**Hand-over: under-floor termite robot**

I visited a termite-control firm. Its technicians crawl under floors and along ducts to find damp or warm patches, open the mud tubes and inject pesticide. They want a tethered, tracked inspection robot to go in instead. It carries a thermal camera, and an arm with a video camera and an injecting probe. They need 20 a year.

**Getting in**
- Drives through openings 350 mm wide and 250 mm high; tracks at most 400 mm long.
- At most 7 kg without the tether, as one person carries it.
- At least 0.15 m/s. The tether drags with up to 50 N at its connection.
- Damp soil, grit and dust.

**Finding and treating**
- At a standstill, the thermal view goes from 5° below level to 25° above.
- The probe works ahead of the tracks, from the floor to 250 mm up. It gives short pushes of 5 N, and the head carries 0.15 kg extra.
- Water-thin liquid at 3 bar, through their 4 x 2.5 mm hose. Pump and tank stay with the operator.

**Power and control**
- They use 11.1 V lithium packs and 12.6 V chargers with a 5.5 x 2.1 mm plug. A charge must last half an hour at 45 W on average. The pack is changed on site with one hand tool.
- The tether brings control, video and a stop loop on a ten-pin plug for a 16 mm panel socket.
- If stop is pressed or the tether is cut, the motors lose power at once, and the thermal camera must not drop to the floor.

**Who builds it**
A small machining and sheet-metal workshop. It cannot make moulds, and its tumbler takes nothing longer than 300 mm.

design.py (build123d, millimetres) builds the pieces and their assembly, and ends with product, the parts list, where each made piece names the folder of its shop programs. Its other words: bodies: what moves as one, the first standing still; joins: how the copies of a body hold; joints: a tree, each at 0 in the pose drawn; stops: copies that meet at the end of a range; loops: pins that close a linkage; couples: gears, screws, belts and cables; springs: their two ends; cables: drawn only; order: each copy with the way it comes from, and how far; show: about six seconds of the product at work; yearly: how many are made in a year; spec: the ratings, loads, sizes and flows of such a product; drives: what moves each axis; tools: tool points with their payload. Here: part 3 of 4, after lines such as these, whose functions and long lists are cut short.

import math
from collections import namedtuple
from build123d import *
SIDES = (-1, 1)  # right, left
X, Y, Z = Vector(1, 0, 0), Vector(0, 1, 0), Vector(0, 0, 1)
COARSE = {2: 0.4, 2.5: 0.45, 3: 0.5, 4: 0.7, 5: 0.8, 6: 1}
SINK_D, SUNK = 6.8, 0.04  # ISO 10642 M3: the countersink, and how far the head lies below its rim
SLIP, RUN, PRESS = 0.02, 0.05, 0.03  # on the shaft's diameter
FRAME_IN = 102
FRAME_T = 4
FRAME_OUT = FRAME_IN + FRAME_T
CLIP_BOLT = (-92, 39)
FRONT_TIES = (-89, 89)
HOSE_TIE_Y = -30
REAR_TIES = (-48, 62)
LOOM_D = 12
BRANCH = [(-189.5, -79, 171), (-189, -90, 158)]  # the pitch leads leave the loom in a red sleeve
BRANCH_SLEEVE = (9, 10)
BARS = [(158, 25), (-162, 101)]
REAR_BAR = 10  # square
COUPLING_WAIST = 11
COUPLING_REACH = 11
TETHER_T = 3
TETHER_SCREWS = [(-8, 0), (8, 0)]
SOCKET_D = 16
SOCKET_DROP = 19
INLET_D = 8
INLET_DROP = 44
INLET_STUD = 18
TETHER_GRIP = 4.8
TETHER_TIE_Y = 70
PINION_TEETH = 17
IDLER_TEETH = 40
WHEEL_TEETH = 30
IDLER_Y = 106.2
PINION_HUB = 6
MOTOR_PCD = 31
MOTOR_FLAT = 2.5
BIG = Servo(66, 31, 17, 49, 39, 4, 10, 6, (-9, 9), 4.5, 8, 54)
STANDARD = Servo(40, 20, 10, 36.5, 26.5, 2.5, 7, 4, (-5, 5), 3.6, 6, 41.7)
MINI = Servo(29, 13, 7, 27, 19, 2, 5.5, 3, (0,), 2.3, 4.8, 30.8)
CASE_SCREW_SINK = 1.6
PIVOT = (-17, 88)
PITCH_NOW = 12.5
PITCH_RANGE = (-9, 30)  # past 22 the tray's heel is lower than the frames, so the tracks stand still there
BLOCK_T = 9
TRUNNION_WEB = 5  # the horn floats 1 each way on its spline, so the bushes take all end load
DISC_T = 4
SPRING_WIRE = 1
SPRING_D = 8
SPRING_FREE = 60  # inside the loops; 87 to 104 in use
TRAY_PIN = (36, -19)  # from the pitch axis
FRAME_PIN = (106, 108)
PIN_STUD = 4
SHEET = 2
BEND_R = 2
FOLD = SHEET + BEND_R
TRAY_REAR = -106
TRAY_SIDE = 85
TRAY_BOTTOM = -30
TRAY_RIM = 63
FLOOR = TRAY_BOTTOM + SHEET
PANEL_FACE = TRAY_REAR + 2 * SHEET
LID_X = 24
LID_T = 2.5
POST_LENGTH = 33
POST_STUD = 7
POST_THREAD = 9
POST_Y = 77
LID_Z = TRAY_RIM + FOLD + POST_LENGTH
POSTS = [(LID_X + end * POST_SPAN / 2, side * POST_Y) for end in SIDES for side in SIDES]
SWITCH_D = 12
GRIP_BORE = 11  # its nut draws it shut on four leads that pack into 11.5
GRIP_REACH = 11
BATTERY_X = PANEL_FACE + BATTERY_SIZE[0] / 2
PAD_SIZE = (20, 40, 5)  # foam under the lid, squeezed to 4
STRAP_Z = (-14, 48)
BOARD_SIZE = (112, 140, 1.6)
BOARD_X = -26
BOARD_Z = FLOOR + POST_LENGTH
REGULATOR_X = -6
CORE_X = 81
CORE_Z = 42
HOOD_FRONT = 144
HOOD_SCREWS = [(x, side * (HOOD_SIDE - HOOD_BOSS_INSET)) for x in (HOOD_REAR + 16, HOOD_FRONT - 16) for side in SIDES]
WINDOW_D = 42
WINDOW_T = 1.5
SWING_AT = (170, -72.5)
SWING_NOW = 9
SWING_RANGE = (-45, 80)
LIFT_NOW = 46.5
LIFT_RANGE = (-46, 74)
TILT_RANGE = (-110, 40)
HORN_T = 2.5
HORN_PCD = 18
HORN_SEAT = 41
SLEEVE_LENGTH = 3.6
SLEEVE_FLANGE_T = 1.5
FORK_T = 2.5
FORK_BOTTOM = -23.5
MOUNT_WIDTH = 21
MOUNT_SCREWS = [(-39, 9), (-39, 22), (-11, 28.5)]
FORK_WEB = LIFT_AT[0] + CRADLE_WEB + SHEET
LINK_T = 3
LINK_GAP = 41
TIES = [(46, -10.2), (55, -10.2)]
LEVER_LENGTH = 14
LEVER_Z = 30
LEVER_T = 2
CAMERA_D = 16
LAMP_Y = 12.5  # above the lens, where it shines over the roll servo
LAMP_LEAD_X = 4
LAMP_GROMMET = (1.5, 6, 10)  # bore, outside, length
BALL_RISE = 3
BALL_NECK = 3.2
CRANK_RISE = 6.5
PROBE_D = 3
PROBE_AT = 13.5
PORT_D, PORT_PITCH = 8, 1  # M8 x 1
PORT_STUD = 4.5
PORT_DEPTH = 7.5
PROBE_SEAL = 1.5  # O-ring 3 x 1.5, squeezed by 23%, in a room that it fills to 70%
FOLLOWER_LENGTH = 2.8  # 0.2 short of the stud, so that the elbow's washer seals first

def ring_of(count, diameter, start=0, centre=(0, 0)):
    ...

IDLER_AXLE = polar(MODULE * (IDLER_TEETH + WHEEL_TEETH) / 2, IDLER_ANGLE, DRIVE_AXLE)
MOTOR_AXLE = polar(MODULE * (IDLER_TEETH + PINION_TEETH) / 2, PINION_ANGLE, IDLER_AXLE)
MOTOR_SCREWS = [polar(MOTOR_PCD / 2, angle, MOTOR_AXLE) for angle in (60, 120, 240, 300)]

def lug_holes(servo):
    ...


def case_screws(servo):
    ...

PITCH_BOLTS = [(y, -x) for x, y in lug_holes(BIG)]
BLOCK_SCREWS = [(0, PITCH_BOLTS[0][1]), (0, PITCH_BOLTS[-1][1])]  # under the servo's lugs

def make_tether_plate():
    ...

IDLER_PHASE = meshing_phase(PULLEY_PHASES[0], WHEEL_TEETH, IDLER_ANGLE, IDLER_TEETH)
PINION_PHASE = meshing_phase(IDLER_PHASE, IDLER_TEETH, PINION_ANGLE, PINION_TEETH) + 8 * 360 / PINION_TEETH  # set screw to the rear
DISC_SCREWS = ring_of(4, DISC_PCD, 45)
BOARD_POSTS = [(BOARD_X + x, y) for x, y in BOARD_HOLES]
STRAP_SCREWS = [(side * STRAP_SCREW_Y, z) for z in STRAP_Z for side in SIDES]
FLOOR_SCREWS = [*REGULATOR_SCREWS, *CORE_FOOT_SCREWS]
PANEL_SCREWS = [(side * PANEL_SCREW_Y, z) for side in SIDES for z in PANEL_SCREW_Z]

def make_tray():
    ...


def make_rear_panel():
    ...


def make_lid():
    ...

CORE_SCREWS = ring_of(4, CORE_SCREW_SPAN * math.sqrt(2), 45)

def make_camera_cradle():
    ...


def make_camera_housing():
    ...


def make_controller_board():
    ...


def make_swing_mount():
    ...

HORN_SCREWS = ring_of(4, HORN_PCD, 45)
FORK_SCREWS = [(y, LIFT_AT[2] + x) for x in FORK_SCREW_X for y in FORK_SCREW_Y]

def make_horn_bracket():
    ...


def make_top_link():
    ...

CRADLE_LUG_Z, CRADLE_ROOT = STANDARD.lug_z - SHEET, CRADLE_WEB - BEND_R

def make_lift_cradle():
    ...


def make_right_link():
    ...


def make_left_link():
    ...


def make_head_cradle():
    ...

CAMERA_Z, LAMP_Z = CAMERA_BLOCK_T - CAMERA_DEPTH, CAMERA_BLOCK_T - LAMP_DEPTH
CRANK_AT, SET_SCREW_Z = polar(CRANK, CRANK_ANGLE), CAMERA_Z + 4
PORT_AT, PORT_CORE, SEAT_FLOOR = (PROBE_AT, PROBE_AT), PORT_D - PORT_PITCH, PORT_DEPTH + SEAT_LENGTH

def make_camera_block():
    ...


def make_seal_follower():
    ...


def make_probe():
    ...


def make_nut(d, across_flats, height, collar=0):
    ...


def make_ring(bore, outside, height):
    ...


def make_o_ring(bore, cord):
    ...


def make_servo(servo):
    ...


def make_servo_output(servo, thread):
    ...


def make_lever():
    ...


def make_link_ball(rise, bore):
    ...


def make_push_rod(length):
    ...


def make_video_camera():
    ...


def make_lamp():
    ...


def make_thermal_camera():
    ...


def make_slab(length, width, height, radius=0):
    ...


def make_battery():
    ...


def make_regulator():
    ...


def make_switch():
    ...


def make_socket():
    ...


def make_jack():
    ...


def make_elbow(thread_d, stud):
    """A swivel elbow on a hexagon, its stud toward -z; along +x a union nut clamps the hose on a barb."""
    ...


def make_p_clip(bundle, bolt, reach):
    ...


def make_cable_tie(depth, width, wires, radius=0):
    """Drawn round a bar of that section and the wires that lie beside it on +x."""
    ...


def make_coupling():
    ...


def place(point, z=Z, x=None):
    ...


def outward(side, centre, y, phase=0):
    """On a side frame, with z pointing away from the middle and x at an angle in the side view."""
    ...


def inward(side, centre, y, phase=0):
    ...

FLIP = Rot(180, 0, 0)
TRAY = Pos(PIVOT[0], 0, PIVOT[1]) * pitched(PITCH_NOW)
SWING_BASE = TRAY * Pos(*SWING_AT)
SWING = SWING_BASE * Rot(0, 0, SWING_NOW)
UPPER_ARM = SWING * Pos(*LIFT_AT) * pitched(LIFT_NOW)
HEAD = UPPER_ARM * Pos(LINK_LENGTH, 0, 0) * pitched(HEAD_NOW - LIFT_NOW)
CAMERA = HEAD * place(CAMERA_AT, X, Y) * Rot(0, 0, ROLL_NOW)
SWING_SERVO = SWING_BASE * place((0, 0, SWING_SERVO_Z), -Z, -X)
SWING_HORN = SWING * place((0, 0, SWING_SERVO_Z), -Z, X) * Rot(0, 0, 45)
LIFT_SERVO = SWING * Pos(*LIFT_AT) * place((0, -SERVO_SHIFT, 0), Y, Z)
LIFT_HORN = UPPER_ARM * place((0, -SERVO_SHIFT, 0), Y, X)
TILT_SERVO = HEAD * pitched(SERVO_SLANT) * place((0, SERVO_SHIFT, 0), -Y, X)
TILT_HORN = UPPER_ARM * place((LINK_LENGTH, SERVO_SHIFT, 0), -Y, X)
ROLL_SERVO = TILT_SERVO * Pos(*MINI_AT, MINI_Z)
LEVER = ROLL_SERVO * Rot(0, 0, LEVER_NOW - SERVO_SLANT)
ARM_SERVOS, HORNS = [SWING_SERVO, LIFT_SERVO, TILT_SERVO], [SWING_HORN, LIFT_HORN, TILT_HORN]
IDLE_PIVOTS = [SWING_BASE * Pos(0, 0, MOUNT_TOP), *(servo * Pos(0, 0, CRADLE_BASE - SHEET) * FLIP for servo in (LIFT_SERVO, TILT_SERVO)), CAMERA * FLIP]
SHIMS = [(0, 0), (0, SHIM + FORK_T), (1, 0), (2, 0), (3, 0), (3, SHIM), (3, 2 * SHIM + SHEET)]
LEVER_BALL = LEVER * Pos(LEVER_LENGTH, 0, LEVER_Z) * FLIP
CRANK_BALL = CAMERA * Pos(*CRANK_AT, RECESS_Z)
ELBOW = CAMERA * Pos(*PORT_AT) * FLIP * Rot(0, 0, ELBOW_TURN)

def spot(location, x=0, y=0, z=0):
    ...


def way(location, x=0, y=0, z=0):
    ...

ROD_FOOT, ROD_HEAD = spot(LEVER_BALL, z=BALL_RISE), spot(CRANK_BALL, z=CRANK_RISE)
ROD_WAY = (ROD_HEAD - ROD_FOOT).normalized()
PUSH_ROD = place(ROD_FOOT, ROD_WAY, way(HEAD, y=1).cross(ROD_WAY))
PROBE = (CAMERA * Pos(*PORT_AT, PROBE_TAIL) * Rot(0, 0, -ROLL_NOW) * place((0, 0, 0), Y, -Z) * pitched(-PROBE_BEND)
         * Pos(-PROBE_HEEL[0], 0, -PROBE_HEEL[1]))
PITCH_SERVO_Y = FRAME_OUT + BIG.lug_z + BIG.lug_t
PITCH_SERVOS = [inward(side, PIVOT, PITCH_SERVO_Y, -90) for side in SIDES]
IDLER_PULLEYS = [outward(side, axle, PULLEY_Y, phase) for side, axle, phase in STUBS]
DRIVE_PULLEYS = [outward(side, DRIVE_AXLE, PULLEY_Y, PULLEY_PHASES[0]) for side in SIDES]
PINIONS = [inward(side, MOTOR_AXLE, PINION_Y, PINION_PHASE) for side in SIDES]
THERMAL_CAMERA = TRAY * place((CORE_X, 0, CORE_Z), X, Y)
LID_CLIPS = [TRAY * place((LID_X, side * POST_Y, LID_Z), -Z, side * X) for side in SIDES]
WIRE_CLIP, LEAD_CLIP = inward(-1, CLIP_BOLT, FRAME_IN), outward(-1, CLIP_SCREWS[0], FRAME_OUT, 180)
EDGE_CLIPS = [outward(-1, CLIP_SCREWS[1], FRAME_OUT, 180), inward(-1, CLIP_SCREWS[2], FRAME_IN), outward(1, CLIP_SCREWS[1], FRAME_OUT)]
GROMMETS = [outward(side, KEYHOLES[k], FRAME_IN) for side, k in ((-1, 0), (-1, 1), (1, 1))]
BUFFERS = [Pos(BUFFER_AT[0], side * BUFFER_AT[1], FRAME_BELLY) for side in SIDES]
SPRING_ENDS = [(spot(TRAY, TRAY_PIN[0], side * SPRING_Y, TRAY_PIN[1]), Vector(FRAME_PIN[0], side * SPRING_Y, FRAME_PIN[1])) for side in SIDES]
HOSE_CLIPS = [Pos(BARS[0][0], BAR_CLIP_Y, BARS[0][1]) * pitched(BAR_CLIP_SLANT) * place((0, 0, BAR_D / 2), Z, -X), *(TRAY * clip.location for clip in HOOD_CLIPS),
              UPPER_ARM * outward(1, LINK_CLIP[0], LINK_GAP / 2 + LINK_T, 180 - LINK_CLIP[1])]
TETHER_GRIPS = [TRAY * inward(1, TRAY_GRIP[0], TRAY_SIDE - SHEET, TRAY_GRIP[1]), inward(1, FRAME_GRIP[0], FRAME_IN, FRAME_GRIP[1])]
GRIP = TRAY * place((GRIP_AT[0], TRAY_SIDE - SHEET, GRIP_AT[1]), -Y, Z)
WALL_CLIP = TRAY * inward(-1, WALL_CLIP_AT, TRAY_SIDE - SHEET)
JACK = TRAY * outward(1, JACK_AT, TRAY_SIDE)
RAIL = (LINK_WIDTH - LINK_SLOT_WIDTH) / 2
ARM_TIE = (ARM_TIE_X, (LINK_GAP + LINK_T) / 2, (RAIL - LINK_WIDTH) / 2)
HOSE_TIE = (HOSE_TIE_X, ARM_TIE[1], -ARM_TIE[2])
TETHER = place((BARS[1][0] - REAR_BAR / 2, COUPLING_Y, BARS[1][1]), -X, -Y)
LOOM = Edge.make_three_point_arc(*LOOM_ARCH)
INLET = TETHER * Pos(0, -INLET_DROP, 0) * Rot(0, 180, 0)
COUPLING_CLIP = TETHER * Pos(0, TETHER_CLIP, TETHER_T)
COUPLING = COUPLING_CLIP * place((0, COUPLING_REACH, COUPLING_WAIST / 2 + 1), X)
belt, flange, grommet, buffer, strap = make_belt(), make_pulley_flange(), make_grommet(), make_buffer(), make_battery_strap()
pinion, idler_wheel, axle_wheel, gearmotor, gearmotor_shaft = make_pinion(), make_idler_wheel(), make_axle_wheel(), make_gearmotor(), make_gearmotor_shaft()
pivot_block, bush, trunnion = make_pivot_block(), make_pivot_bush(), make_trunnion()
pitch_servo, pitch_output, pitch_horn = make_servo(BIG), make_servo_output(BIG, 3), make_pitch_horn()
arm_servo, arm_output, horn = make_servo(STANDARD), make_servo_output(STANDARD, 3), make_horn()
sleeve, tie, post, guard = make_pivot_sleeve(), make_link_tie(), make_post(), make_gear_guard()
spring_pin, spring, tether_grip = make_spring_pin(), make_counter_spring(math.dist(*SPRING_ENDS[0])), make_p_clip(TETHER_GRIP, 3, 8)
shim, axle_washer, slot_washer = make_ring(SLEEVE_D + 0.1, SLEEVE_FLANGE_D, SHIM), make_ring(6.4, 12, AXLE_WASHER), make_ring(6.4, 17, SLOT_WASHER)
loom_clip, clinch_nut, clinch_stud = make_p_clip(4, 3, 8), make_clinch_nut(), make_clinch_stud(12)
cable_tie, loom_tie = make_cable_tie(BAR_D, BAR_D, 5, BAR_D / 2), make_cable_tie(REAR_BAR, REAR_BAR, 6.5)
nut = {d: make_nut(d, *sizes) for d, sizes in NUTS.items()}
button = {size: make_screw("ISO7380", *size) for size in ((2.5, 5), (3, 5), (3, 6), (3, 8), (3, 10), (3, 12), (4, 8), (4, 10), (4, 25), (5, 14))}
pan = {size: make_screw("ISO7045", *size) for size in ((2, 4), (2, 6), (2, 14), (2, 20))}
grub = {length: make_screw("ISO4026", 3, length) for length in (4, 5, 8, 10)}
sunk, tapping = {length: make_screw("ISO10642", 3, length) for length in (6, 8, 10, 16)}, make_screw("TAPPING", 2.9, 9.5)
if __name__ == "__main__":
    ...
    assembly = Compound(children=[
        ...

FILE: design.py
        *[outward(side, IDLER_AXLE, IDLER_Y, IDLER_PHASE) * idler_wheel for side in SIDES],  # Idler wheel
        *[hub * pinion for hub in PINIONS],  # Pinion
        *[hub * place((MOTOR_FLAT + 5, 0, PINION_HUB / 2), X) * grub[5] for hub in PINIONS],  # Pinion set screw
        *[outward(side, MOTOR_AXLE, FRAME_IN) * gearmotor for side in SIDES],  # Gearmotor
        *[outward(side, MOTOR_AXLE, FRAME_IN, PINION_PHASE) * gearmotor_shaft for side in SIDES],  # Gearmotor shaft
        *[outward(side, hole, FRAME_OUT - SUNK) * sunk[8] for side in SIDES for hole in MOTOR_SCREWS],  # Motor screw
        *[inward(side, PIVOT, FRAME_IN, 90 - side * 90) * pivot_block for side in SIDES],  # Pivot block
        *[outward(side, (PIVOT[0] + x, PIVOT[1] + z), FRAME_OUT - SUNK) * sunk[10] for side in SIDES for x, z in BLOCK_SCREWS],  # Block screw
        *[outward(side, PIVOT, FRAME_IN - BLOCK_T) * bush for side in SIDES],  # Pivot bush
        *[outward(side, PIVOT, TRAY_SIDE, PITCH_NOW) * trunnion for side in SIDES],  # Trunnion
        *[case * pitch_servo for case in PITCH_SERVOS],  # Pitch servo
        *[inward(side, PIVOT, PITCH_SERVO_Y, PITCH_NOW) * pitch_output for side in SIDES],  # Pitch servo shaft
        *[inward(side, PIVOT, TRAY_SIDE + TRUNNION_WEB + DISC_T, PITCH_NOW) * pitch_horn for side in SIDES],  # Pitch servo horn
        *[case * Pos(x, y, CASE_SCREW_SINK) * FLIP * pan[2, 20] for case in PITCH_SERVOS for x, y in case_screws(BIG)],  # Pitch case screw
        *[inward(side, (PIVOT[0] + x, PIVOT[1] + z), FRAME_IN - BLOCK_T) * button[4, 25] for side in SIDES for x, z in PITCH_BOLTS],  # Servo bolt
        *[outward(side, (PIVOT[0] + x, PIVOT[1] + z), FRAME_OUT + BIG.lug_t) * nut[4] for side in SIDES for x, z in PITCH_BOLTS],  # Servo nut
        *[TRAY * inward(side, hole, TRAY_SIDE - SHEET) * button[3, 12] for side in SIDES for hole in DISC_SCREWS],  # Trunnion screw
        *[tongue * Pos(0, 0, FRAME_T) * buffer for tongue in BUFFERS],  # Pitch buffer
        *[tongue * FLIP * button[4, 8] for tongue in BUFFERS],  # Buffer screw
        *[TRAY * inward(side, TRAY_PIN, TRAY_SIDE - SHEET) * clinch_nut for side in SIDES],  # Pin nut
        *[TRAY * outward(side, TRAY_PIN, TRAY_SIDE) * spring_pin for side in SIDES],  # Spring pin
        *[inward(side, FRAME_PIN, FRAME_IN) * spring_pin for side in SIDES],  # Spring pin
        *[place(foot, head - foot, Y) * spring for foot, head in SPRING_ENDS],  # Counter-spring
        WIRE_CLIP * make_p_clip(4, 5, 9),  # Wire clip-1
        WIRE_CLIP * Pos(0, 0, 2) * button[5, 14],  # Clip bolt-1
        outward(-1, CLIP_BOLT, FRAME_OUT) * nut[5],  # Clip nut-1
        LEAD_CLIP * make_p_clip(8, 3, 9),  # Lead clip-1
        *[clip * loom_clip for clip in EDGE_CLIPS],  # Edge clip
        *[clip * loom_clip for clip in HOSE_CLIPS],  # Hose clip
        *[clip * tether_grip for clip in TETHER_GRIPS],  # Tether grip
        *[clip * Pos(0, 0, 2) * button[3, 6] for clip in (LEAD_CLIP, *EDGE_CLIPS, TETHER_GRIPS[1], HOSE_CLIPS[0])],  # Clip screw
        *[clip * Pos(0, 0, 2) * tapping for clip in HOSE_CLIPS[1:3]],  # Hose clip screw
        HOSE_CLIPS[3] * Pos(0, 0, 2) * button[3, 5],  # Link clip screw-1
        *[hole * grommet for hole in GROMMETS],  # Grommet
        *[place((BARS[0][0], y, BARS[0][1]), Y, -X) * cable_tie for y in FRONT_TIES],  # Cable tie
        place((BARS[0][0], HOSE_TIE_Y, BARS[0][1]), Y, -X) * cable_tie,  # Hose tie-1
        *[place((BARS[1][0], y, BARS[1][1]), Y, -X) * loom_tie for y in REAR_TIES],  # Loom tie
        place((BARS[1][0], TETHER_TIE_Y, BARS[1][1]), Y, X) * make_cable_tie(REAR_BAR, REAR_BAR, TETHER_GRIP),  # Tether tie-1
        place(LOOM @ 0.98, LOOM % 1, -X) * make_cable_tie(LOOM_D, LOOM_D, 0, LOOM_D / 2),  # Split tie-1
        place(BRANCH[0], Vector(BRANCH[1]) - Vector(BRANCH[0])) * make_ring(*BRANCH_SLEEVE, math.dist(*BRANCH)),  # Branch sleeve-1
        TETHER * make_tether_plate(),  # Tether plate-1
        *[TETHER * Pos(x, y, TETHER_T) * button[4, 10] for x, y in TETHER_SCREWS],  # Plate screw
        TETHER * Pos(0, -SOCKET_DROP, TETHER_T) * make_socket(),  # Tether socket-1
        TETHER * Pos(0, -SOCKET_DROP, 0) * FLIP * make_nut(SOCKET_D, 19, 3.5),  # Socket nut-1
        INLET * make_elbow(INLET_D, INLET_STUD),  # Hose inlet-1
        TETHER * Pos(0, -INLET_DROP, TETHER_T) * nut[8],  # Inlet nut-1
        COUPLING * make_coupling(),  # Hose coupling-1

        COUPLING_CLIP * make_p_clip(COUPLING_WAIST, 3, COUPLING_REACH),  # Coupling clip-1
        COUPLING_CLIP * Pos(0, 0, 2) * button[3, 5],  # Coupling screw-1
        TRAY * make_tray(),  # Tray-1
        TRAY * place((TRAY_REAR + SHEET, 0, 0), X, Y) * make_rear_panel(),  # Rear panel-1
        *[TRAY * place((TRAY_REAR, y, z), -X) * button[3, 6] for y, z in PANEL_SCREWS],  # Panel screw
        *[TRAY * place((PANEL_FACE, y, z), X) * clinch_nut for y, z in PANEL_SCREWS],  # Panel nut
        JACK * make_jack(),  # Charge jack-1
        JACK * Pos(0, 0, -SHEET) * FLIP * nut[8],  # Jack nut-1
        TRAY * Pos(BATTERY_X, 0, FLOOR) * make_battery(),  # Battery-1
        TRAY * Pos(BATTERY_X, 0, LID_Z) * FLIP * make_slab(*PAD_SIZE),  # Battery pad-1
        *[TRAY * place((PANEL_FACE, 0, z), X, Z) * strap for z in STRAP_Z],  # Battery strap
        *[TRAY * place((PANEL_FACE - SHEET, y, z), -X) * button[3, 10] for y, z in STRAP_SCREWS],  # Strap screw
        *[TRAY * place((PANEL_FACE + SHEET, y, z), X) * nut[3] for y, z in STRAP_SCREWS],  # Strap nut
        TRAY * Pos(REGULATOR_X, 0, FLOOR) * make_regulator(),  # Servo regulator-1
        TRAY * Pos(CORE_X, 0, FLOOR) * make_camera_cradle(),  # Camera cradle-1
        *[TRAY * Pos(x, y, FLOOR + SHEET) * button[3, 6] for x, y in FLOOR_SCREWS],  # Floor screw
        *[TRAY * Pos(x, y, TRAY_BOTTOM) * FLIP * clinch_nut for x, y in FLOOR_SCREWS],  # Floor nut
        THERMAL_CAMERA * make_thermal_camera(),  # Thermal camera-1
        *[THERMAL_CAMERA * Pos(x, y, -SHEET) * FLIP * button[3, 6] for x, y in CORE_SCREWS],  # Core screw
        TRAY * Pos(0, 0, FLOOR) * make_camera_housing(),  # Camera housing-1
        TRAY * place((HOOD_FRONT - WINDOW_T, 0, CORE_Z), X) * make_slab(WINDOW_D, WINDOW_D, WINDOW_T, WINDOW_D / 2),  # Infrared window-1
        *[TRAY * Pos(x, y, TRAY_BOTTOM) * FLIP * tapping for x, y in HOOD_SCREWS],  # Hood screw
        *[TRAY * Pos(x, y, TRAY_RIM + FOLD) * post for x, y in POSTS],  # Post
        *[TRAY * Pos(x, y, BOARD_Z) * FLIP * post for x, y in BOARD_POSTS],  # Post
        *[TRAY * Pos(x, y, TRAY_RIM + BEND_R) * FLIP * clinch_nut for x, y in POSTS],  # Tab nut
        *[TRAY * Pos(x, y, BOARD_Z + BOARD_SIZE[2]) * nut[3] for x, y in BOARD_POSTS],  # Post nut
        *[TRAY * Pos(x, y, TRAY_BOTTOM) * FLIP * button[3, 8] for x, y in BOARD_POSTS],  # Board post screw
        TRAY * Pos(BOARD_X, 0, BOARD_Z) * make_controller_board(),  # Controller board-1
        TRAY * Pos(LID_X, 0, LID_Z) * make_lid(),  # Lid-1
        *[TRAY * Pos(x, y, LID_Z + LID_T) * button[3, 10] for x, y in [*POSTS, *((LID_X, side * POST_Y) for side in SIDES)]],  # Lid screw
        *[clip * loom_clip for clip in LID_CLIPS],  # Loom clip
        *[clip * Pos(0, 0, 2) * nut[3] for clip in LID_CLIPS],  # Loom clip nut
        WALL_CLIP * loom_clip,  # Wall clip-1
        *[clip * Pos(0, 0, -SHEET) * FLIP * button[3, 10] for clip in (WALL_CLIP, TETHER_GRIPS[0])],  # Wall screw
        *[clip * Pos(0, 0, 2) * nut[3] for clip in (WALL_CLIP, TETHER_GRIPS[0])],  # Wall nut
        GRIP * make_p_clip(GRIP_BORE, 3, GRIP_REACH),  # Cable grip-1
        GRIP * Pos(0, 0, -SHEET) * clinch_stud,  # Grip stud-1
        GRIP * Pos(0, 0, 2) * nut[3],  # Grip nut-1
        TRAY * Pos(LID_X, 0, LID_Z) * make_switch(),  # Main switch-1
        TRAY * Pos(LID_X, 0, LID_Z + LID_T) * make_nut(SWITCH_D, 14, 2.5),  # Switch nut-1
        SWING_BASE * place((0, MOUNT_WIDTH / 2, 0), -Y, X) * make_swing_mount(),  # Swing mount-1
        *[TRAY * outward(-1, (SWING_AT[0] + x, z), TRAY_SIDE) * button[3, 8] for x, z in MOUNT_SCREWS],  # Mount screw
        SWING_SERVO * arm_servo,  # Swing servo-1
        LIFT_SERVO * arm_servo,  # Lift servo-1
        TILT_SERVO * arm_servo,  # Tilt servo-1
        SWING_HORN * arm_output,  # Swing servo shaft-1
        LIFT_HORN * arm_output,  # Lift servo shaft-1
        TILT_HORN * arm_output,  # Tilt servo shaft-1
        *[case * Pos(x, y, CASE_SCREW_SINK) * FLIP * pan[2, 20] for case in ARM_SERVOS for x, y in case_screws(STANDARD)],  # Arm case screw
        *[SWING_SERVO * Pos(x, y, STANDARD.lug_z + STANDARD.lug_t) * button[3, 8] for x, y in lug_holes(STANDARD)],  # Swing lug screw
        *[case * Pos(x, y, STANDARD.lug_z + STANDARD.lug_t) * button[3, 10] for case in ARM_SERVOS[1:] for x, y in lug_holes(STANDARD)],  # Lug screw
        *[case * Pos(x, y, CRADLE_LUG_Z) * FLIP * nut[3] for case in ARM_SERVOS[1:] for x, y in lug_holes(STANDARD)],  # Lug nut
        *[hub * Pos(0, 0, HORN_SEAT) * horn for hub in HORNS],  # Servo horn
        *[hub * Pos(0, 0, HORN_SEAT + HORN_T) * button[3, 6] for hub in HORNS],  # Spline screw
        *[SWING * Pos(x, y, FORK_BOTTOM) * FLIP * button[2.5, 5] for x, y in HORN_SCREWS],  # Horn screw
        *[hub * Pos(x, y, HORN_SEAT + HORN_T) * button[2.5, 5] for hub in HORNS[1:] for x, y in HORN_SCREWS],  # Horn screw
        *[pivot * sleeve for pivot in IDLE_PIVOTS],  # Pivot sleeve
        *[IDLE_PIVOTS[k] * Pos(0, 0, z) * shim for k, z in SHIMS],  # Thrust shim
        *[pivot * Pos(0, 0, SLEEVE_LENGTH + SLEEVE_FLANGE_T) * button[3, 10] for pivot in IDLE_PIVOTS[::3]],  # Long pivot screw
        *[pivot * Pos(0, 0, -SHEET) * clinch_stud for pivot in IDLE_PIVOTS[1:3]],  # Pivot stud
        *[pivot * Pos(0, 0, SLEEVE_LENGTH + SLEEVE_FLANGE_T) * nut[3] for pivot in IDLE_PIVOTS[1:3]],  # Pivot nut
        SWING * make_horn_bracket(),  # Horn bracket-1
        SWING * make_top_link(),  # Top link-1
        LIFT_SERVO * make_lift_cradle(),  # Lift cradle-1
        *[SWING * place((FORK_WEB + FORK_T, y, z), X) * button[3, 6] for y, z in FORK_SCREWS],  # Fork screw
        *[SWING * place((FORK_WEB - SHEET, y, z), -X) * clinch_nut for y, z in FORK_SCREWS],  # Fork nut
        UPPER_ARM * place((0, -LINK_GAP / 2, 0), -Y, X) * make_right_link(),  # Right link-1
        UPPER_ARM * place((0, LINK_GAP / 2 + LINK_T, 0), -Y, X) * make_left_link(),  # Left link-1
        *[UPPER_ARM * place((x, -LINK_GAP / 2, z), Y) * tie for x, z in TIES],  # Link tie
        *[UPPER_ARM * place((x, LINK_GAP / 2 + LINK_T, z), Y) * button[3, 8] for x, z in TIES],  # Tie screw
        *[UPPER_ARM * place((x, -LINK_GAP / 2 - LINK_T, z), -Y) * grub[8] for x, z in TIES],  # Tie stud
        UPPER_ARM * place(ARM_TIE, X, Y) * make_cable_tie(LINK_T, RAIL, 5),  # Arm tie-1
        UPPER_ARM * place(HOSE_TIE, X, Y) * make_cable_tie(LINK_T, RAIL, 4),  # Arm hose tie-1
        TILT_SERVO * make_head_cradle(),  # Head cradle-1
        ROLL_SERVO * make_servo(MINI),  # Roll servo-1
        LEVER * make_servo_output(MINI, 2),  # Roll servo shaft-1
        *[ROLL_SERVO * Pos(x, y, MINI.lug_z) * FLIP * pan[2, 4] for x, y in lug_holes(MINI)],  # Roll lug screw
        LEVER * Pos(0, 0, LEVER_Z) * make_lever(),  # Servo lever-1
        *[LEVER * Pos(x, 0, LEVER_Z + LEVER_T) * pan[2, 6] for x in (0, LEVER_LENGTH)],  # Lever screw
        LEVER_BALL * make_link_ball(BALL_RISE, 2),  # Lever ball-1
        CRANK_BALL * make_link_ball(CRANK_RISE, 2.1),  # Crank ball-1
        CRANK_BALL * Pos(0, 0, CRANK_RISE + BALL_NECK) * pan[2, 14],  # Crank screw-1
        PUSH_ROD * make_push_rod((ROD_HEAD - ROD_FOOT).length),  # Push rod-1
        CAMERA * make_camera_block(),  # Camera block-1
        CAMERA * Pos(0, 0, CAMERA_Z) * make_video_camera(),  # Video camera-1
        CAMERA * place(((CAMERA_D - RUN) / 2 + 10, 0, SET_SCREW_Z), X) * grub[10],  # Camera set screw-1
        CAMERA * Pos(0, LAMP_Y, LAMP_Z) * make_lamp(),  # Lamp-1
        CAMERA * Pos(LAMP_LEAD_X, LAMP_Y, 0) * make_ring(*LAMP_GROMMET),  # Lamp grommet-1
        PROBE * make_probe(),  # Probe-1
        CAMERA * place((PROBE_AT + PROBE_D / 2 + 4, PROBE_AT, SET_SCREW_Z), X) * grub[4],  # Probe set screw-1
        CAMERA * Pos(*PORT_AT, SEAT_FLOOR - PROBE_SEAL / 2) * make_o_ring(PROBE_D, PROBE_SEAL),  # Probe seal-1
        CAMERA * Pos(*PORT_AT, PORT_DEPTH - FOLLOWER_LENGTH) * make_seal_follower(),  # Seal follower-1
        ELBOW * make_elbow(PORT_D, PORT_STUD),  # Hose elbow-1
    ])


# ---------------------------------------------------------------- product


def named(piece, *numbers):
    return [f"{piece}-{n}" for n in numbers]


def span(piece, count, block=0):
    """The copies of one side or joint, where each has count of them."""
    return named(piece, *range(block * count + 1, (block + 1) * count + 1))


def listed(vector):
    return [round(v, 4) for v in vector]


def made(piece, material, finish, **more):
    return {piece: {"folder": piece.lower().replace(" ", "_"), "material": material, "finish": finish, **more}}


def screws(size, *pieces):
    return bought(size, *pieces, finish="stainless steel")


def bought(name, *pieces, **more):
    return {piece: {"bought": name, **more} for piece in pieces}


def thread(d, pitch, points, z0, z1, male=False):
    return [{"male": male, "d": d, "pitch": pitch, "from": [x, y, z0], "to": [x, y, z1]} for x, y in points]


def servo_pair(name, case, output, servo, grams, output_threads=()):
    corners = thread(2, COARSE[2], case_screws(servo), 12, 23) if servo is not MINI else []
    return {**bought(name, case, finish="black plastic", material="PA6-GF30", grams=grams, threads=corners),
            **bought(name, output, finish="brass", material="steel", grams=round(servo.spline_d**3 / 120, 1), threads=list(output_threads))}


ALUMINIUM, SHEET_ALUMINIUM, STAINLESS, BLACK = "aluminium 6061-T6", "aluminium 5052-H32", "stainless steel 303", "black anodised"
CENTRE = [(0, 0)]
SPLINE_THREAD = thread(3, COARSE[3], CENTRE, STANDARD.spline_top, STANDARD.spline_top - 6)
BALL_LINK = "ball link, 4.8 mm balls, M2"
PITCH_SERVO = "quarter-scale servo, 6 V, 2.4 N m, with round horn"
GEARMOTOR = "gear motor 37 mm, centre shaft, 12 V 17 W, 56:1, 150 rpm, 4.2 A stalled"
# Screws, set screws and pins that have no lock nut go in with medium thread locker; the lid's posts with strong, and the screws on them with weak
PIECES = {
    **made("Side frame", SHEET_ALUMINIUM, BLACK), **made("Left side frame", SHEET_ALUMINIUM, BLACK), **made("Front bar", ALUMINIUM, BLACK),
    **made("Rear bar", ALUMINIUM, BLACK), **made("Tether plate", SHEET_ALUMINIUM, BLACK),
    **made("Idler pulley", ALUMINIUM, "aluminium", set=True), **made("Drive pulley", ALUMINIUM, "aluminium", set=True),
    **made("Pulley flange", SHEET_ALUMINIUM, "aluminium"),
    **made("Stub axle", STAINLESS, "stainless steel"), **made("Idler stud", STAINLESS, "blackened steel"), **made("Drive shaft", STAINLESS, "stainless steel"),
    **made("Bearing housing", ALUMINIUM, "aluminium"), **made("Inner spacer", ALUMINIUM, "aluminium"), **made("Stub spacer", ALUMINIUM, "aluminium"),
    **made("Pinion", STAINLESS, "stainless steel"), **made("Idler wheel", "acetal (POM)", "black plastic"), **made("Axle wheel", ALUMINIUM, BLACK),
    **made("Pivot block", ALUMINIUM, "aluminium"), **made("Pivot bush", "phosphor bronze", "bronze"), **made("Trunnion", ALUMINIUM, "dark grey anodised"),
    **made("Tray", SHEET_ALUMINIUM, "aluminium"), **made("Rear panel", SHEET_ALUMINIUM, BLACK), **made("Lid", SHEET_ALUMINIUM, "aluminium"),
    **made("Post", "brass C360", "brass",
           threads=thread(3, COARSE[3], CENTRE, -POST_STUD, -1.2, True) + thread(3, COARSE[3], CENTRE, POST_LENGTH, POST_LENGTH - POST_THREAD)),
    **made("Battery strap", SHEET_ALUMINIUM, BLACK), **made("Camera cradle", SHEET_ALUMINIUM, "aluminium"),
    **made("Camera housing", "PA12", "black plastic"), **made("Controller board", "FR4", "black plastic"),
    **made("Swing mount", ALUMINIUM, BLACK), **made("Horn bracket", SHEET_ALUMINIUM, BLACK), **made("Top link", SHEET_ALUMINIUM, "aluminium"),
    **made("Lift cradle", SHEET_ALUMINIUM, BLACK),
    **made("Right link", SHEET_ALUMINIUM, "aluminium"), **made("Left link", SHEET_ALUMINIUM, "aluminium"), **made("Link tie", ALUMINIUM, "aluminium"),
    **made("Pivot sleeve", STAINLESS, "stainless steel"), **made("Head cradle", SHEET_ALUMINIUM, "aluminium"), **made("Camera block", ALUMINIUM, "aluminium"),
    **made("Probe", "stainless steel 304", "stainless steel"), **made("Seal follower", STAINLESS, "stainless steel"),
    **made("Gear guard", "PA12", "black plastic"),
    **made("Spring pin", STAINLESS, "stainless steel", threads=thread(3, COARSE[3], CENTRE, -PIN_STUD, -1.2, True)),
    **bought(f"extension spring {SPRING_WIRE} x {SPRING_D} x {SPRING_FREE}, full loops, 0.54 N/mm, 3 N initial tension", "Counter-spring",
             finish="stainless steel", material="stainless spring steel 301", grams=6.7),
    **bought("timing belt DT10-970, double-sided, 25 wide", "Belt", finish="#b9b574 plastic", material="TPU", grams=125),
    **bought("BEARING 6800", "Bearing inner ring", "Bearing outer ring"), **bought("BEARING 6900", "Drive bearing inner ring", "Drive bearing outer ring"),
    **bought(GEARMOTOR, "Gearmotor", finish="zinc steel", material="steel", grams=175,
             threads=thread(3, COARSE[3], ring_of(6, MOTOR_PCD), 0, -6)),
    **bought(GEARMOTOR, "Gearmotor shaft", finish="steel", material="steel", grams=5),
    **servo_pair(PITCH_SERVO, "Pitch servo", "Pitch servo shaft", BIG, 148),
    **bought(PITCH_SERVO, "Pitch servo horn", finish="aluminium", material="aluminium", grams=4,
             threads=thread(3, COARSE[3], DISC_SCREWS, DISC_T, 0)),
    **bought("rubber buffer 15 x 15, 70 Shore A, M4 female", "Pitch buffer", finish="black rubber", material="rubber NR", grams=5,
             threads=thread(4, COARSE[4], CENTRE, 0, 5)),
    **servo_pair("standard servo, metal gears, 6 V, 1.0 N m", "Swing servo", "Swing servo shaft", STANDARD, 50, SPLINE_THREAD),
    **servo_pair("standard servo, metal gears, 6 V, 1.2 N m", "Lift servo", "Lift servo shaft", STANDARD, 54, SPLINE_THREAD),
    **servo_pair("standard servo, metal gears, 6 V, 0.6 N m", "Tilt servo", "Tilt servo shaft", STANDARD, 42, SPLINE_THREAD),
    **servo_pair("mini servo, metal gears, 6 V, 0.35 N m", "Roll servo", "Roll servo shaft", MINI, 20,
                 thread(2, COARSE[2], CENTRE, MINI.spline_top, MINI.spline_top - 6)),
    **bought("round servo horn 26 mm, 25 teeth", "Servo horn", finish=BLACK, material="aluminium", grams=3.5,
             threads=thread(2.5, COARSE[2.5], ring_of(4, HORN_PCD), HORN_T, 0)),
    **bought("single servo arm, 25 teeth", "Servo lever", finish="white plastic", material="PA6", grams=0.5),
    **bought(BALL_LINK, "Push rod", finish="black plastic", material="PA6", grams=0.8),
    **bought(BALL_LINK, "Lever ball", finish="brass", material="brass", grams=0.4, threads=thread(2, COARSE[2], CENTRE, 0, BALL_RISE + BALL_NECK)),
    **bought(BALL_LINK, "Crank ball", finish="brass", material="brass", grams=0.5),
    **bought("heavy washer DIN 7349 6.4 x 17 x 3", "Tensioner washer", finish="stainless steel", material="stainless steel", grams=4.6),
    **bought(f"P-clip {GRIP_BORE} mm", "Cable grip", finish="black plastic", material="PA6", grams=0.5),
    **bought("slit grommet 12 x 9, for 4 mm plate", "Grommet", finish="black rubber", material="rubber", grams=0.5),
    **bought("slit grommet plug 6 x 1.5 x 10", "Lamp grommet", finish="black rubber", material="rubber", grams=0.3),
    **bought("swivel elbow M8x1 with sealing washer and check valve, union nut for 4 x 2.5 hose", "Hose elbow", finish="stainless steel",
             material="stainless steel", grams=9, threads=thread(PORT_D, PORT_PITCH, CENTRE, 0, -PORT_STUD, True)),
    **bought("bulkhead elbow M8x1, union nuts for 4 x 2.5 hose", "Hose inlet", finish="stainless steel", material="stainless steel", grams=12,
             threads=thread(INLET_D, 1, CENTRE, 0, -INLET_STUD, True)),
    **bought(f"ORING {PROBE_D}x{PROBE_SEAL}", "Probe seal", material="rubber FKM"),
    **bought("PTFE shim washer 6.1 x 12 x 0.5", "Thrust shim", finish="white plastic", material="PTFE", grams=0.1),
    **bought("bullet video camera 16 mm, side lead, M12 lens, 5 V 1 W", "Video camera", finish="black plastic", material="aluminium", grams=12),
    **bought("lamp module, two white LEDs, 12 V 0.5 W", "Lamp", finish="dark grey plastic", material="PC", grams=1),
    **bought("thermal camera core, 5 V 1.5 W", "Thermal camera", finish=BLACK, material="aluminium", grams=110,
             threads=thread(3, COARSE[3], CORE_SCREWS, 0, 6)),
    **bought("germanium window 42 x 1.5", "Infrared window", finish="#2b3331 paint", material="glass", grams=11),
    **bought("lithium-ion battery pack in a hard case, 11.1 V 3.2 Ah, 30 A, with protection and thermistor, XT60 plug", "Battery",
             finish="black plastic", material="ABS", grams=245),
    **bought("JACK 5.5x2.1", "Charge jack"), **bought("ISO4035 M8x1", "Jack nut", "Inlet nut"),
    **bought("self-adhesive foam tape 20 x 5", "Battery pad", finish="black foam", material="foam", grams=1),
    **bought("servo regulator, 12 V in, 6 V 20 A out", "Servo regulator", finish=BLACK, material="aluminium", grams=45),
    **bought("toggle switch 12 V 15 A, M12 bush", "Main switch", finish="chrome", material="brass", grams=18,
             threads=thread(SWITCH_D, 0.75, CENTRE, 9, 0, True)),
    **bought("panel nut M12x0.75", "Switch nut", finish="chrome", material="brass", grams=1.2, threads=thread(SWITCH_D, 0.75, CENTRE, 0, 2.5)),
    **bought("keyed panel socket GX16, 10 pins", "Tether socket", finish="chrome", material="zinc", grams=10, threads=thread(SOCKET_D, 1, CENTRE, -9, 0, True)),
    **bought("panel nut M16x1", "Socket nut", finish="chrome", material="brass", grams=3, threads=thread(SOCKET_D, 1, CENTRE, 0, 3.5)),
    **bought("in-line hose coupling with check valve, 4 mm", "Hose coupling", finish="black plastic", material="PP", grams=12),
    **bought("P-clip 4 mm, for M5", "Wire clip", finish="black plastic", material="PA6", grams=0.6),
    **bought("P-clip 4 mm, for M3", "Loom clip", "Edge clip", "Wall clip", "Hose clip", finish="black plastic", material="PA6", grams=0.3),
    **bought(f"P-clip {TETHER_GRIP} mm, for M3", "Tether grip", finish="black plastic", material="PA6", grams=0.3),
    **bought("P-clip 8 mm, for M3", "Lead clip", finish="black plastic", material="PA6", grams=0.4),
    **bought("P-clip 11 mm", "Coupling clip", finish="white plastic", material="PA6", grams=0.5, flexible=True),
    **bought("cable tie 4 mm", "Cable tie", "Loom tie", "Split tie", "Arm tie", "Tether tie", finish="#2f6fc0 plastic", material="PA6", grams=0.4, flexible=True),
    **bought("cable tie 4 mm, black", "Hose tie", "Arm hose tie", finish="black plastic", material="PA6", grams=0.4, flexible=True),
    **bought("cable sleeve 9 mm", "Branch sleeve", finish="#d8453e rubber", material="TPE", grams=0.3),
    **screws("ISO7040 M6", "Axle nut", "Frame nut"), **screws("ISO7040 M5", "Clip nut"), **screws("ISO10511 M4", "Servo nut"),
    **screws("ISO10511 M3", "Post nut", "Loom clip nut", "Grip nut", "Wall nut", "Lug nut", "Pivot nut", "Strap nut"),
    **screws("CLINCH M3", "Floor nut", "Panel nut", "Fork nut", "Tab nut", "Pin nut"), **screws("STUD M3x12", "Pivot stud", "Grip stud"),
    **screws("ISO7089 M6", "Frame washer", "Axle washer"), **bought("TAPPING 2.9x9.5", "Hood screw", "Hose clip screw"),
    **screws("ISO10642 M3x16", "Wheel screw"), **screws("ISO10642 M3x10", "Block screw"), **screws("ISO10642 M3x8", "Motor screw"),
    **screws("ISO10642 M3x6", "Guard screw"),
    **screws("ISO7380 M5x14", "Bar screw", "Clip bolt"), **screws("ISO7380 M4x25", "Servo bolt"),
    **screws("ISO7380 M4x10", "Plate screw"), **screws("ISO7380 M4x8", "Buffer screw"), **screws("ISO7380 M3x12", "Trunnion screw"),
    **screws("ISO7380 M3x10", "Lid screw", "Long pivot screw", "Lug screw", "Strap screw"),
    **screws("ISO7380 M3x8", "Housing screw", "Board post screw", "Mount screw", "Swing lug screw", "Tie screw"),
    **screws("ISO7380 M3x6", "Core screw", "Panel screw", "Floor screw", "Fork screw"),
    **bought("ISO7380 M3x6", "Spline screw", "Clip screw", finish="blackened steel"), **bought("ISO7380 M3x10", "Wall screw", finish="blackened steel"),
    **screws("ISO7380 M3x5", "Coupling screw", "Link clip screw"), **screws("ISO7380 M2.5x5", "Horn screw"),
    **screws("ISO7045 M2x20", "Pitch case screw", "Arm case screw"), **screws("ISO7045 M2x14", "Crank screw"), **screws("ISO7045 M2x6", "Lever screw"),
    **screws("ISO7045 M2x4", "Roll lug screw"),
    **bought("ISO4026 M3x10", "Camera set screw"), **screws("ISO4026 M3x8", "Tie stud"),
    **bought("ISO4026 M3x5", "Pinion set screw"), **bought("ISO4026 M3x4", "Probe set screw"),
}

HANDS = ("right", "left")
IDLER_NAMES = [f"{hand} {corner} pulley" for hand in HANDS for corner in ("lower front", "upper front", "upper rear")]
BODIES = {
    "frame": ["Side frame-1"],
    **{name: [f"Idler pulley-{k + 1}", *span("Pulley flange", 2, k), *span("Bearing outer ring", 2, k)] for k, name in enumerate(IDLER_NAMES)},
    **{f"{hand} drive pulley": [f"Drive pulley-{k + 1}", f"Drive shaft-{k + 1}", f"Axle wheel-{k + 1}", f"Inner spacer-{k + 1}", f"Axle washer-{k + 7}",
                                f"Axle nut-{k + 7}", *span("Wheel screw", 3, k), *span("Pulley flange", 2, k + 6), *span("Drive bearing inner ring", 2, k)]
       for k, hand in enumerate(HANDS)},
    **{f"{hand} idler wheel": [f"Idler wheel-{k + 1}"] for k, hand in enumerate(HANDS)},
    **{f"{hand} pinion": [f"Pinion-{k + 1}", f"Pinion set screw-{k + 1}", f"Gearmotor shaft-{k + 1}"] for k, hand in enumerate(HANDS)},
    "tray": [*(f"{piece}-1" for piece in ("Tray", "Rear panel", "Charge jack", "Jack nut", "Battery", "Battery pad", "Servo regulator",
                                          "Camera cradle", "Thermal camera", "Camera housing", "Infrared window", "Controller board", "Lid", "Cable grip",
                                          "Grip stud", "Grip nut", "Main switch", "Switch nut", "Swing mount", "Swing servo", "Pivot sleeve",
                                          "Long pivot screw", "Wall clip", "Tether grip")),
             *span("Trunnion", 2), *span("Pitch servo horn", 2), *span("Trunnion screw", 8), *span("Panel screw", 4), *span("Floor screw", 4),
             *span("Core screw", 4), *span("Hood screw", 4), *span("Post", 8), *span("Post nut", 4), *span("Board post screw", 4), *span("Lid screw", 6),
             *span("Loom clip", 2), *span("Loom clip nut", 2), *span("Mount screw", 3), *span("Arm case screw", 4), *span("Swing lug screw", 4),
             *span("Thrust shim", 2), *span("Floor nut", 4), *span("Panel nut", 4), *span("Battery strap", 2), *span("Strap screw", 4), *span("Strap nut", 4),
             *span("Pitch servo shaft", 2), *span("Tab nut", 4), *span("Pin nut", 2), *span("Spring pin", 2), *named("Hose clip", 2, 3),
             *span("Hose clip screw", 2), *span("Wall screw", 2), *span("Wall nut", 2)],
    "shoulder": ["Horn bracket-1", "Top link-1", "Swing servo shaft-1", "Servo horn-1", "Spline screw-1", "Lift cradle-1", "Lift servo-1", "Pivot sleeve-2",
                 "Pivot stud-1", "Pivot nut-1", "Thrust shim-3", *span("Horn screw", 4), *span("Fork screw", 4), *span("Fork nut", 4), *span("Lug screw", 4),
                 *span("Lug nut", 4), *span("Arm case screw", 4, 1)],
    "upper arm": ["Right link-1", "Left link-1", "Lift servo shaft-1", "Tilt servo shaft-1", *named("Servo horn", 2, 3), *named("Spline screw", 2, 3),
                  *span("Horn screw", 4, 1), *span("Horn screw", 4, 2), *span("Link tie", 2), *span("Tie screw", 2), *span("Tie stud", 2), "Arm tie-1",
                  "Arm hose tie-1", "Hose clip-4", "Link clip screw-1"],
    "head": ["Head cradle-1", "Tilt servo-1", "Roll servo-1", "Pivot sleeve-3", "Pivot stud-2", "Pivot nut-2", "Thrust shim-4", *span("Lug screw", 4, 1),
             *span("Lug nut", 4, 1), *span("Arm case screw", 4, 2), *span("Roll lug screw", 2)],
    "lever": ["Servo lever-1", "Roll servo shaft-1", "Lever ball-1", *span("Lever screw", 2)],
    "push rod": ["Push rod-1"],
    "camera": ["Camera block-1", "Video camera-1", "Camera set screw-1", "Lamp-1", "Probe-1", "Probe set screw-1", "Crank ball-1", "Crank screw-1",
               "Lamp grommet-1", "Probe seal-1", "Seal follower-1", "Hose elbow-1", "Pivot sleeve-4", "Long pivot screw-2", *named("Thrust shim", 5, 6, 7)],
}
JOINS = [
    *([flange, pulley, "stake"] for k, pulley in enumerate([*span("Idler pulley", 6), *span("Drive pulley", 2)]) for flange in span("Pulley flange", 2, k)),
    *([ring, pulley, "press"] for k, pulley in enumerate(span("Idler pulley", 6)) for ring in span("Bearing outer ring", 2, k)),
    *([ring, housing, "press"] for k, housing in enumerate(span("Bearing housing", 2)) for ring in span("Drive bearing outer ring", 2, k)),
    *([f"Drive shaft-{n}", f"Drive pulley-{n}", "press"] for n in (1, 2)),
    *([f"Pivot bush-{n}", f"Pivot block-{n}", "press"] for n in (1, 2)),
    *([nut, "Tray-1", "press"] for nut in [*span("Floor nut", 4), *span("Tab nut", 4), *span("Pin nut", 2), "Grip stud-1"]),
    *([nut, "Rear panel-1", "press"] for nut in span("Panel nut", 4)),
    *([nut, "Lift cradle-1", "press"] for nut in [*span("Fork nut", 4), "Pivot stud-1"]), ["Pivot stud-2", "Head cradle-1", "press"],
    *([tie, "Front bar-1", "tie"] for tie in [*span("Cable tie", 2), "Hose tie-1"]),
    *([tie, "Rear bar-1", "tie"] for tie in [*span("Loom tie", 2), "Tether tie-1"]),
    *([tie, "Left link-1", "tie"] for tie in ("Arm tie-1", "Arm hose tie-1")), ["Lamp grommet-1", "Camera block-1", "press"],
    ["Infrared window-1", "Camera housing-1", "glue"], ["Lamp-1", "Camera block-1", "glue"], ["Battery pad-1", "Lid-1", "glue"],
]


def hinge(name, on, moves, at, axis, limits=None, now=0):
    joint = {"name": name, "type": "hinge", "on": on, "moves": moves, "at": listed(at), "axis": listed(axis)}
    return {**joint, "range": [end - now for end in limits]} if limits else joint


LEVER_RANGE = (-63, 16)  # rolls the camera 45 degrees each way
JOINTS = [
    *(hinge(f"{hand} track", "frame", f"{hand} drive pulley", pulley.position, Y) for hand, pulley in zip(HANDS, DRIVE_PULLEYS)),
    *(hinge(name, "frame", name, pulley.position, Y) for name, pulley in zip(IDLER_NAMES, IDLER_PULLEYS)),
    *(hinge(f"{hand} idler", "frame", f"{hand} idler wheel", outward(side, IDLER_AXLE, IDLER_Y).position, Y) for hand, side in zip(HANDS, SIDES)),
    *(hinge(f"{hand} motor", "frame", f"{hand} pinion", hub.position, Y) for hand, hub in zip(HANDS, PINIONS)),
    # Without power the counter-springs keep the nose up; the two buffers are only the end stop
    hinge("pitch", "frame", "tray", TRAY.position, -Y, PITCH_RANGE, PITCH_NOW),
    # The controller allows only poses that keep the head 2 clear of lid, tray, posts and shoulder, and its leads and hose off them, at any roll.
    # Angles are those of the ranges above. The highest tilt (-: the pose is barred) is
    #   for a lift up to     -46    20    40    50    60    74
    #   swing up to 25        40    40    40    30    30   -20
    #               45        40    40    40    30   -10   -90
    #               60        40    40    40   -70   -90     -
    #               70       -70   -70   -80     -     -     -
    #               80      -100     -     -     -     -     -
    # Of these it bars, by the pitch, those that reach floor, frames or front bar, or the hose's loop, which stands left of a swing of 30.
    # To the right the arm must pass over the frame: it swings 4 degrees up to a pitch of 26, 16 up to 28, 30 from there, and 45 at 30 with the lift over 20.
    # If the arm meets anything else, its current stops it
    {**hinge("swing", "tray", "shoulder", SWING.position, way(SWING, z=1), SWING_RANGE, SWING_NOW),
     "after": {"pitch": PITCH_RANGE[1] - PITCH_NOW, "lift": 20 - LIFT_NOW}},
    hinge("lift", "shoulder", "upper arm", UPPER_ARM.position, way(SWING, y=-1), LIFT_RANGE, LIFT_NOW),
    hinge("tilt", "upper arm", "head", HEAD.position, way(SWING, y=-1), TILT_RANGE),
    hinge("roll lever", "head", "lever", spot(LEVER, z=LEVER_Z), way(SWING, y=-1), LEVER_RANGE),
    {"name": "rod end", "type": "ball", "on": "lever", "moves": "push rod", "at": listed(ROD_FOOT), "axis": listed(ROD_WAY)},
    hinge("camera roll", "head", "camera", CAMERA.position, way(CAMERA, z=1)),
]
COUPLES = [
    *({"follows": name, "drive": f"{HANDS[k // 3]} track", "between": [f"Idler pulley-{k + 1}", f"Drive pulley-{k // 3 + 1}"], "belt": f"Belt-{k // 3 + 1}"}
      for k, name in enumerate(IDLER_NAMES)),
    *({"follows": f"{hand} idler", "drive": f"{hand} track", "ratio": -WHEEL_TEETH / IDLER_TEETH, "between": [f"Idler wheel-{n}", f"Axle wheel-{n}"]}
      for n, hand in enumerate(HANDS, 1)),
    *({"follows": f"{hand} motor", "drive": f"{hand} idler", "ratio": -IDLER_TEETH / PINION_TEETH, "between": [f"Pinion-{n}", f"Idler wheel-{n}"]}
      for n, hand in enumerate(HANDS, 1)),
]


def put(*copies, way, travel=40, **more):
    return {"put": list(copies), "from": listed(way), "travel": travel, **more}


def first(*copies):
    return {"put": list(copies)}


def group(name, *steps):
    return {"group": name, "steps": list(steps)}


def bearing_pair(kind, k, spacer, direction):
    """One bearing from behind, then the spacer and the other from that direction."""
    rings = [[f"{kind} {ring} ring-{2 * k + n}" for ring in ("inner", "outer")] for n in (1, 2)]
    return [put(*rings[0], way=-direction), put(f"{spacer}-{k + 1}", way=direction), put(*rings[1], way=direction)]


def flanges(k, out):
    return [put(f"Pulley flange-{2 * k + 1}", way=-out), put(f"Pulley flange-{2 * k + 2}", way=out)]


def idler_steps(k, out):
    return [group(IDLER_NAMES[k], first(f"Idler pulley-{k + 1}"), *flanges(k, out), *bearing_pair("Bearing", k, "Stub spacer", out)),
            put(f"@{IDLER_NAMES[k]}", way=out, travel=60), put(f"Axle washer-{k + 1}", way=out), put(f"Axle nut-{k + 1}", way=out)]


def side_steps(k, *more):
    n, hand, out = k + 1, HANDS[k], SIDES[k] * Y
    return group(
        f"{hand} side", first(("Side frame-1", "Left side frame-1")[k]),
        put(f"Gearmotor-{n}", f"Gearmotor shaft-{n}", way=-out), put(*span("Motor screw", 4, k), way=out),
        put(f"Pinion-{n}", way=out), put(f"Pinion set screw-{n}", way=way(PINIONS[k], x=1)),
        put(f"Idler wheel-{n}", way=out), put(f"Idler stud-{n}", *span("Stub axle", 3, k), way=out),
        put(*span("Frame washer", 3, k), f"Tensioner washer-{n}", way=-out), put(*span("Frame nut", 4, k), way=-out),
        group(f"{hand} housing", first(f"Bearing housing-{n}"), *bearing_pair("Drive bearing", k, "Inner spacer", -out)),
        put(f"@{hand} housing", way=-out), put(*span("Housing screw", 3, k), way=-out),
        group(f"{hand} pivot", first(f"Pivot block-{n}"), put(f"Pivot bush-{n}", way=-out), put(*span("Servo bolt", 4, k), way=-out)),
        put(f"@{hand} pivot", way=-out), put(*span("Block screw", 2, k), way=out),
        put(f"Gear guard-{n}", way=out), put(*span("Guard screw", 2, k), way=out), put(f"Spring pin-{k + 3}", way=-out),
        put(f"Pitch buffer-{n}", way=Z), put(f"Buffer screw-{n}", way=-Z), *more)

def trunnion_steps(k):
    out = SIDES[k] * Y
    return [group(f"{HANDS[k]} trunnion", first(f"Trunnion-{k + 1}"), put(f"Pitch servo horn-{k + 1}", way=out)), put(f"@{HANDS[k]} trunnion", way=out),
            put(*span("Trunnion screw", 4, k), way=-out), put(f"Pin nut-{k + 1}", way=-out), put(f"Spring pin-{k + 1}", way=out)]


def pitch_servo_steps(k):
    """It goes on after the frames, from outside, and comes off the same way."""
    n, out = k + 1, SIDES[k] * Y
    return [put(f"Pitch servo-{n}", f"Pitch servo shaft-{n}", way=out, travel=60), put(*span("Pitch case screw", 4, k), way=out),
            put(*span("Servo nut", 4, k), way=out, travel=60)]


def track_steps(k):
    n, hand, out = k + 1, HANDS[k], SIDES[k] * Y
    return [group(f"{hand} drive", first(f"Drive pulley-{n}"), *flanges(k + 6, out), put(f"Drive shaft-{n}", way=-out),
                  put(f"Axle wheel-{n}", way=-out, travel=60), put(*span("Wheel screw", 3, k), way=-out)),
            put(f"@{hand} drive", way=out, travel=70), put(f"Axle washer-{k + 7}", way=-out), put(f"Axle nut-{k + 7}", way=-out),
            *(step for j in range(3) for step in idler_steps(3 * k + j, out)),
            {"put": [f"Belt-{n}"], "in_place": "wound"}]  # laid over the flanges with the tensioner slid back, then pulled tight


def servo_steps(name, k):
    return group(name.lower(), first(f"{name}-1", f"{name} shaft-1"), put(*span("Arm case screw", 4, k), way=way(ARM_SERVOS[k], z=-1)))


def lug_nuts(k):
    """They go in from the ends of the cradle, under its fingers."""
    servo = ARM_SERVOS[k + 1]
    return [{"put": span("Lug nut", 2, 2 * k + j), "path": [listed(way(servo, z=-1) * 7), listed(way(servo, x=end) * 50)]} for j, end in enumerate(SIDES)]


UP, AHEAD, LEFT = way(TRAY, z=1), way(TRAY, x=1), way(SWING, y=1)
SIGHT, ARM_AHEAD = way(CAMERA, z=1), way(SWING, x=1)
ORDER = [
    first("Tray-1"), put(*span("Floor nut", 4), way=-UP), put("Grip stud-1", way=Y),
    *({"put": span("Tab nut", 2, k), "path": [listed(UP * -10), listed(AHEAD * -25 * end), listed(UP * 70)]} for k, end in enumerate(SIDES)),
    *trunnion_steps(0), *trunnion_steps(1),
    put("Wall screw-1", way=-Y), put("Wall clip-1", way=Y), put("Wall nut-1", way=Y),
    put("Wall screw-2", way=Y), put("Tether grip-1", way=-Y), put("Wall nut-2", way=-Y), put("Charge jack-1", way=Y), put("Jack nut-1", way=-Y),
    group("panel", first("Rear panel-1"), put(*span("Panel nut", 4), way=AHEAD),
          put(*span("Strap screw", 4), way=-AHEAD), put(*span("Battery strap", 2), way=AHEAD), put(*span("Strap nut", 4), way=AHEAD)),
    put("@panel", way=UP, travel=110), put(*span("Panel screw", 4), way=-AHEAD), put("Servo regulator-1", way=UP, travel=140),
    group("thermal camera", first("Camera cradle-1"), put("Thermal camera-1", way=AHEAD), put(*span("Core screw", 4), way=-AHEAD)),
    put(*span("Floor screw", 2), way=UP, travel=140),
    put(*span("Post", 4), way=UP),
    group("head", first("Head cradle-1"), put("Pivot stud-2", way=-LEFT, travel=50), servo_steps("Tilt servo", 2), put("@tilt servo", way=-LEFT, travel=50),
          put(*span("Lug screw", 4, 1), way=-LEFT), *lug_nuts(1),
          put("Roll servo-1", "Roll servo shaft-1", way=way(TILT_SERVO, y=1), travel=60), put(*span("Roll lug screw", 2), way=LEFT),
          group("camera", first("Camera block-1"), put("Video camera-1", way=SIGHT), put("Camera set screw-1", way=way(CAMERA, x=1)), put("Lamp-1", way=SIGHT),
                put("Lamp grommet-1", way=-SIGHT), put("Probe seal-1", way=-SIGHT), put("Seal follower-1", way=-SIGHT), put("Hose elbow-1", way=-SIGHT),
                put("Probe-1", way=SIGHT), put("Probe set screw-1", way=way(CAMERA, x=1))),
          put("Thrust shim-6", way=way(HEAD, z=1)), put("Thrust shim-5", way=way(HEAD, z=1)), put("@camera", way=way(HEAD, z=1), travel=60),
          put("Thrust shim-7", way=-SIGHT), put("Pivot sleeve-4", way=-SIGHT), put("Long pivot screw-2", way=-SIGHT),
          {"put": ["Push rod-1", "Lever ball-1", "Crank ball-1"], "path": [listed(SIGHT * 2), listed(-LEFT * 50)]}, put("Crank screw-1", way=SIGHT),
          put("Servo lever-1", way=-LEFT), put(*span("Lever screw", 2), way=-LEFT)),
    group("arm", first("Swing mount-1"), servo_steps("Swing servo", 0), put("@swing servo", way=Y, travel=50), put(*span("Swing lug screw", 4), way=-UP),
          put("Servo horn-1", way=-UP), put("Thrust shim-1", way=UP),
          group("shoulder", first("Lift cradle-1"), put("Pivot stud-1", way=LEFT, travel=50), put(*span("Fork nut", 4), way=-ARM_AHEAD),
                servo_steps("Lift servo", 1), put("@lift servo", way=LEFT, travel=50), put(*span("Lug screw", 4), way=LEFT), *lug_nuts(0),
                put("Horn bracket-1", "Top link-1", way=ARM_AHEAD, travel=70), put(*span("Fork screw", 4), way=ARM_AHEAD)),
          put("@shoulder", way=ARM_AHEAD, travel=70), put("Spline screw-1", *span("Horn screw", 4), way=-UP),
          put("Thrust shim-2", way=UP), put("Pivot sleeve-1", way=UP), put("Long pivot screw-1", way=UP),
          put("Thrust shim-3", way=-LEFT), group("right link", first("Right link-1"), put(*span("Tie stud", 2), way=-LEFT), put(*span("Link tie", 2), way=LEFT)),
          put("@right link", way=-LEFT, travel=70),
          put("Pivot sleeve-2", way=-LEFT), put("Pivot nut-1", way=-LEFT),
          put("@head", way=LEFT, travel=80), put("Servo horn-3", way=-LEFT), put("Spline screw-3", *span("Horn screw", 4, 2), way=-LEFT),
          put("Thrust shim-4", way=LEFT), put("Left link-1", way=LEFT), put(*span("Tie screw", 2), "Pivot sleeve-3", "Servo horn-2", way=LEFT),
          put("Pivot nut-2", "Spline screw-2", *span("Horn screw", 4, 1), "Hose clip-4", way=LEFT), put("Link clip screw-1", way=LEFT)),
    put("@arm", way=AHEAD, travel=80), put(*span("Mount screw", 3), way=-Y),
    side_steps(0, put("Wire clip-1", "Edge clip-2", way=Y), put("Clip bolt-1", "Clip screw-3", way=Y), put("Lead clip-1", "Edge clip-1", way=-Y),
               put("Clip nut-1", *span("Clip screw", 2), *span("Grommet", 2), way=-Y)),
    put("@right side", way=-Y, travel=100), put("Front bar-1", "Rear bar-1", way=Y, travel=220), put(*span("Bar screw", 2), way=-Y),
    *(put(copy, way=way(HOSE_CLIPS[0], z=1), travel=15) for copy in ("Hose clip-1", "Clip screw-6")),
    side_steps(1, put("Edge clip-3", "Grommet-3", way=Y), put("Clip screw-4", way=Y), put("Tether grip-2", way=-Y), put("Clip screw-5", way=-Y)),
    put("@left side", way=Y, travel=100), put(*span("Bar screw", 2, 1), way=Y), *pitch_servo_steps(0), *pitch_servo_steps(1),
    put(*span("Counter-spring", 2), way=X, travel=170),  # hooked on from the front with the nose held up, at 18 N each
    *track_steps(0), *track_steps(1),
    put("@thermal camera", way=UP, travel=140), put(*span("Floor screw", 2, 1), way=UP, travel=140),
    group("hood", first("Camera housing-1"), put("Infrared window-1", way=AHEAD), put("Hose clip-2", way=Y), put("Hose clip screw-1", way=Y),
          put("Hose clip-3", way=-AHEAD), put("Hose clip screw-2", way=-AHEAD)),
    put("@hood", way=UP, travel=140), put(*span("Hood screw", 4), way=-UP),
    put(*span("Post", 4, 1), way=UP, travel=140), put(*span("Board post screw", 4), way=-UP), put("Controller board-1", way=UP, travel=110),
    put(*span("Post nut", 4), way=UP, travel=110),
    put("Cable grip-1", way=-Y, travel=20), put("Grip nut-1", way=-Y, travel=20),
    put("Battery-1", way=UP, travel=130),
    group("lid", first("Lid-1"), put("Main switch-1", "Battery pad-1", way=-UP), put("Switch nut-1", *named("Lid screw", 5, 6), way=UP),
          put(*span("Loom clip", 2), way=-UP), put(*span("Loom clip nut", 2), way=-UP)),
    put("@lid", way=UP, travel=60), put(*span("Lid screw", 4), way=UP),
    group("tether", first("Tether plate-1"), put("Tether socket-1", way=-X), put("Socket nut-1", "Hose inlet-1", way=X), put("Inlet nut-1", way=-X),
          group("coupling", first("Hose coupling-1"), {"put": ["Coupling clip-1"], "in_place": "opened"}), put("@coupling", way=-X),
          put("Coupling screw-1", way=-X)),
    put("@tether", way=-X), put(*span("Plate screw", 2), way=-X),
    {"put": ["Branch sleeve-1"], "in_place": "threaded"},
    {"put": [*span("Cable tie", 2), "Hose tie-1", *span("Loom tie", 2), "Tether tie-1", "Split tie-1", "Arm tie-1", "Arm hose tie-1"], "in_place": "tied"},
]


def lead(d, colour, *runs):
    """A cable through runs (body, the place that its points are measured from, points)."""
    stops = [(body, spot(frame, *point)) for body, frame, points in runs for point in points]
    ways = [(stops[min(k + 1, len(stops) - 1)][1] - at).normalized() if k == 0 else (at - stops[k - 1][1]).normalized() if k == len(stops) - 1
            else ((stops[k + 1][1] - at).normalized() + (at - stops[k - 1][1]).normalized()).normalized() for k, (_, at) in enumerate(stops)]
    return {"d": d, "finish": f"{colour} rubber", "through": [[body, listed(at), listed(heading)] for (body, at), heading in zip(stops, ways)]}
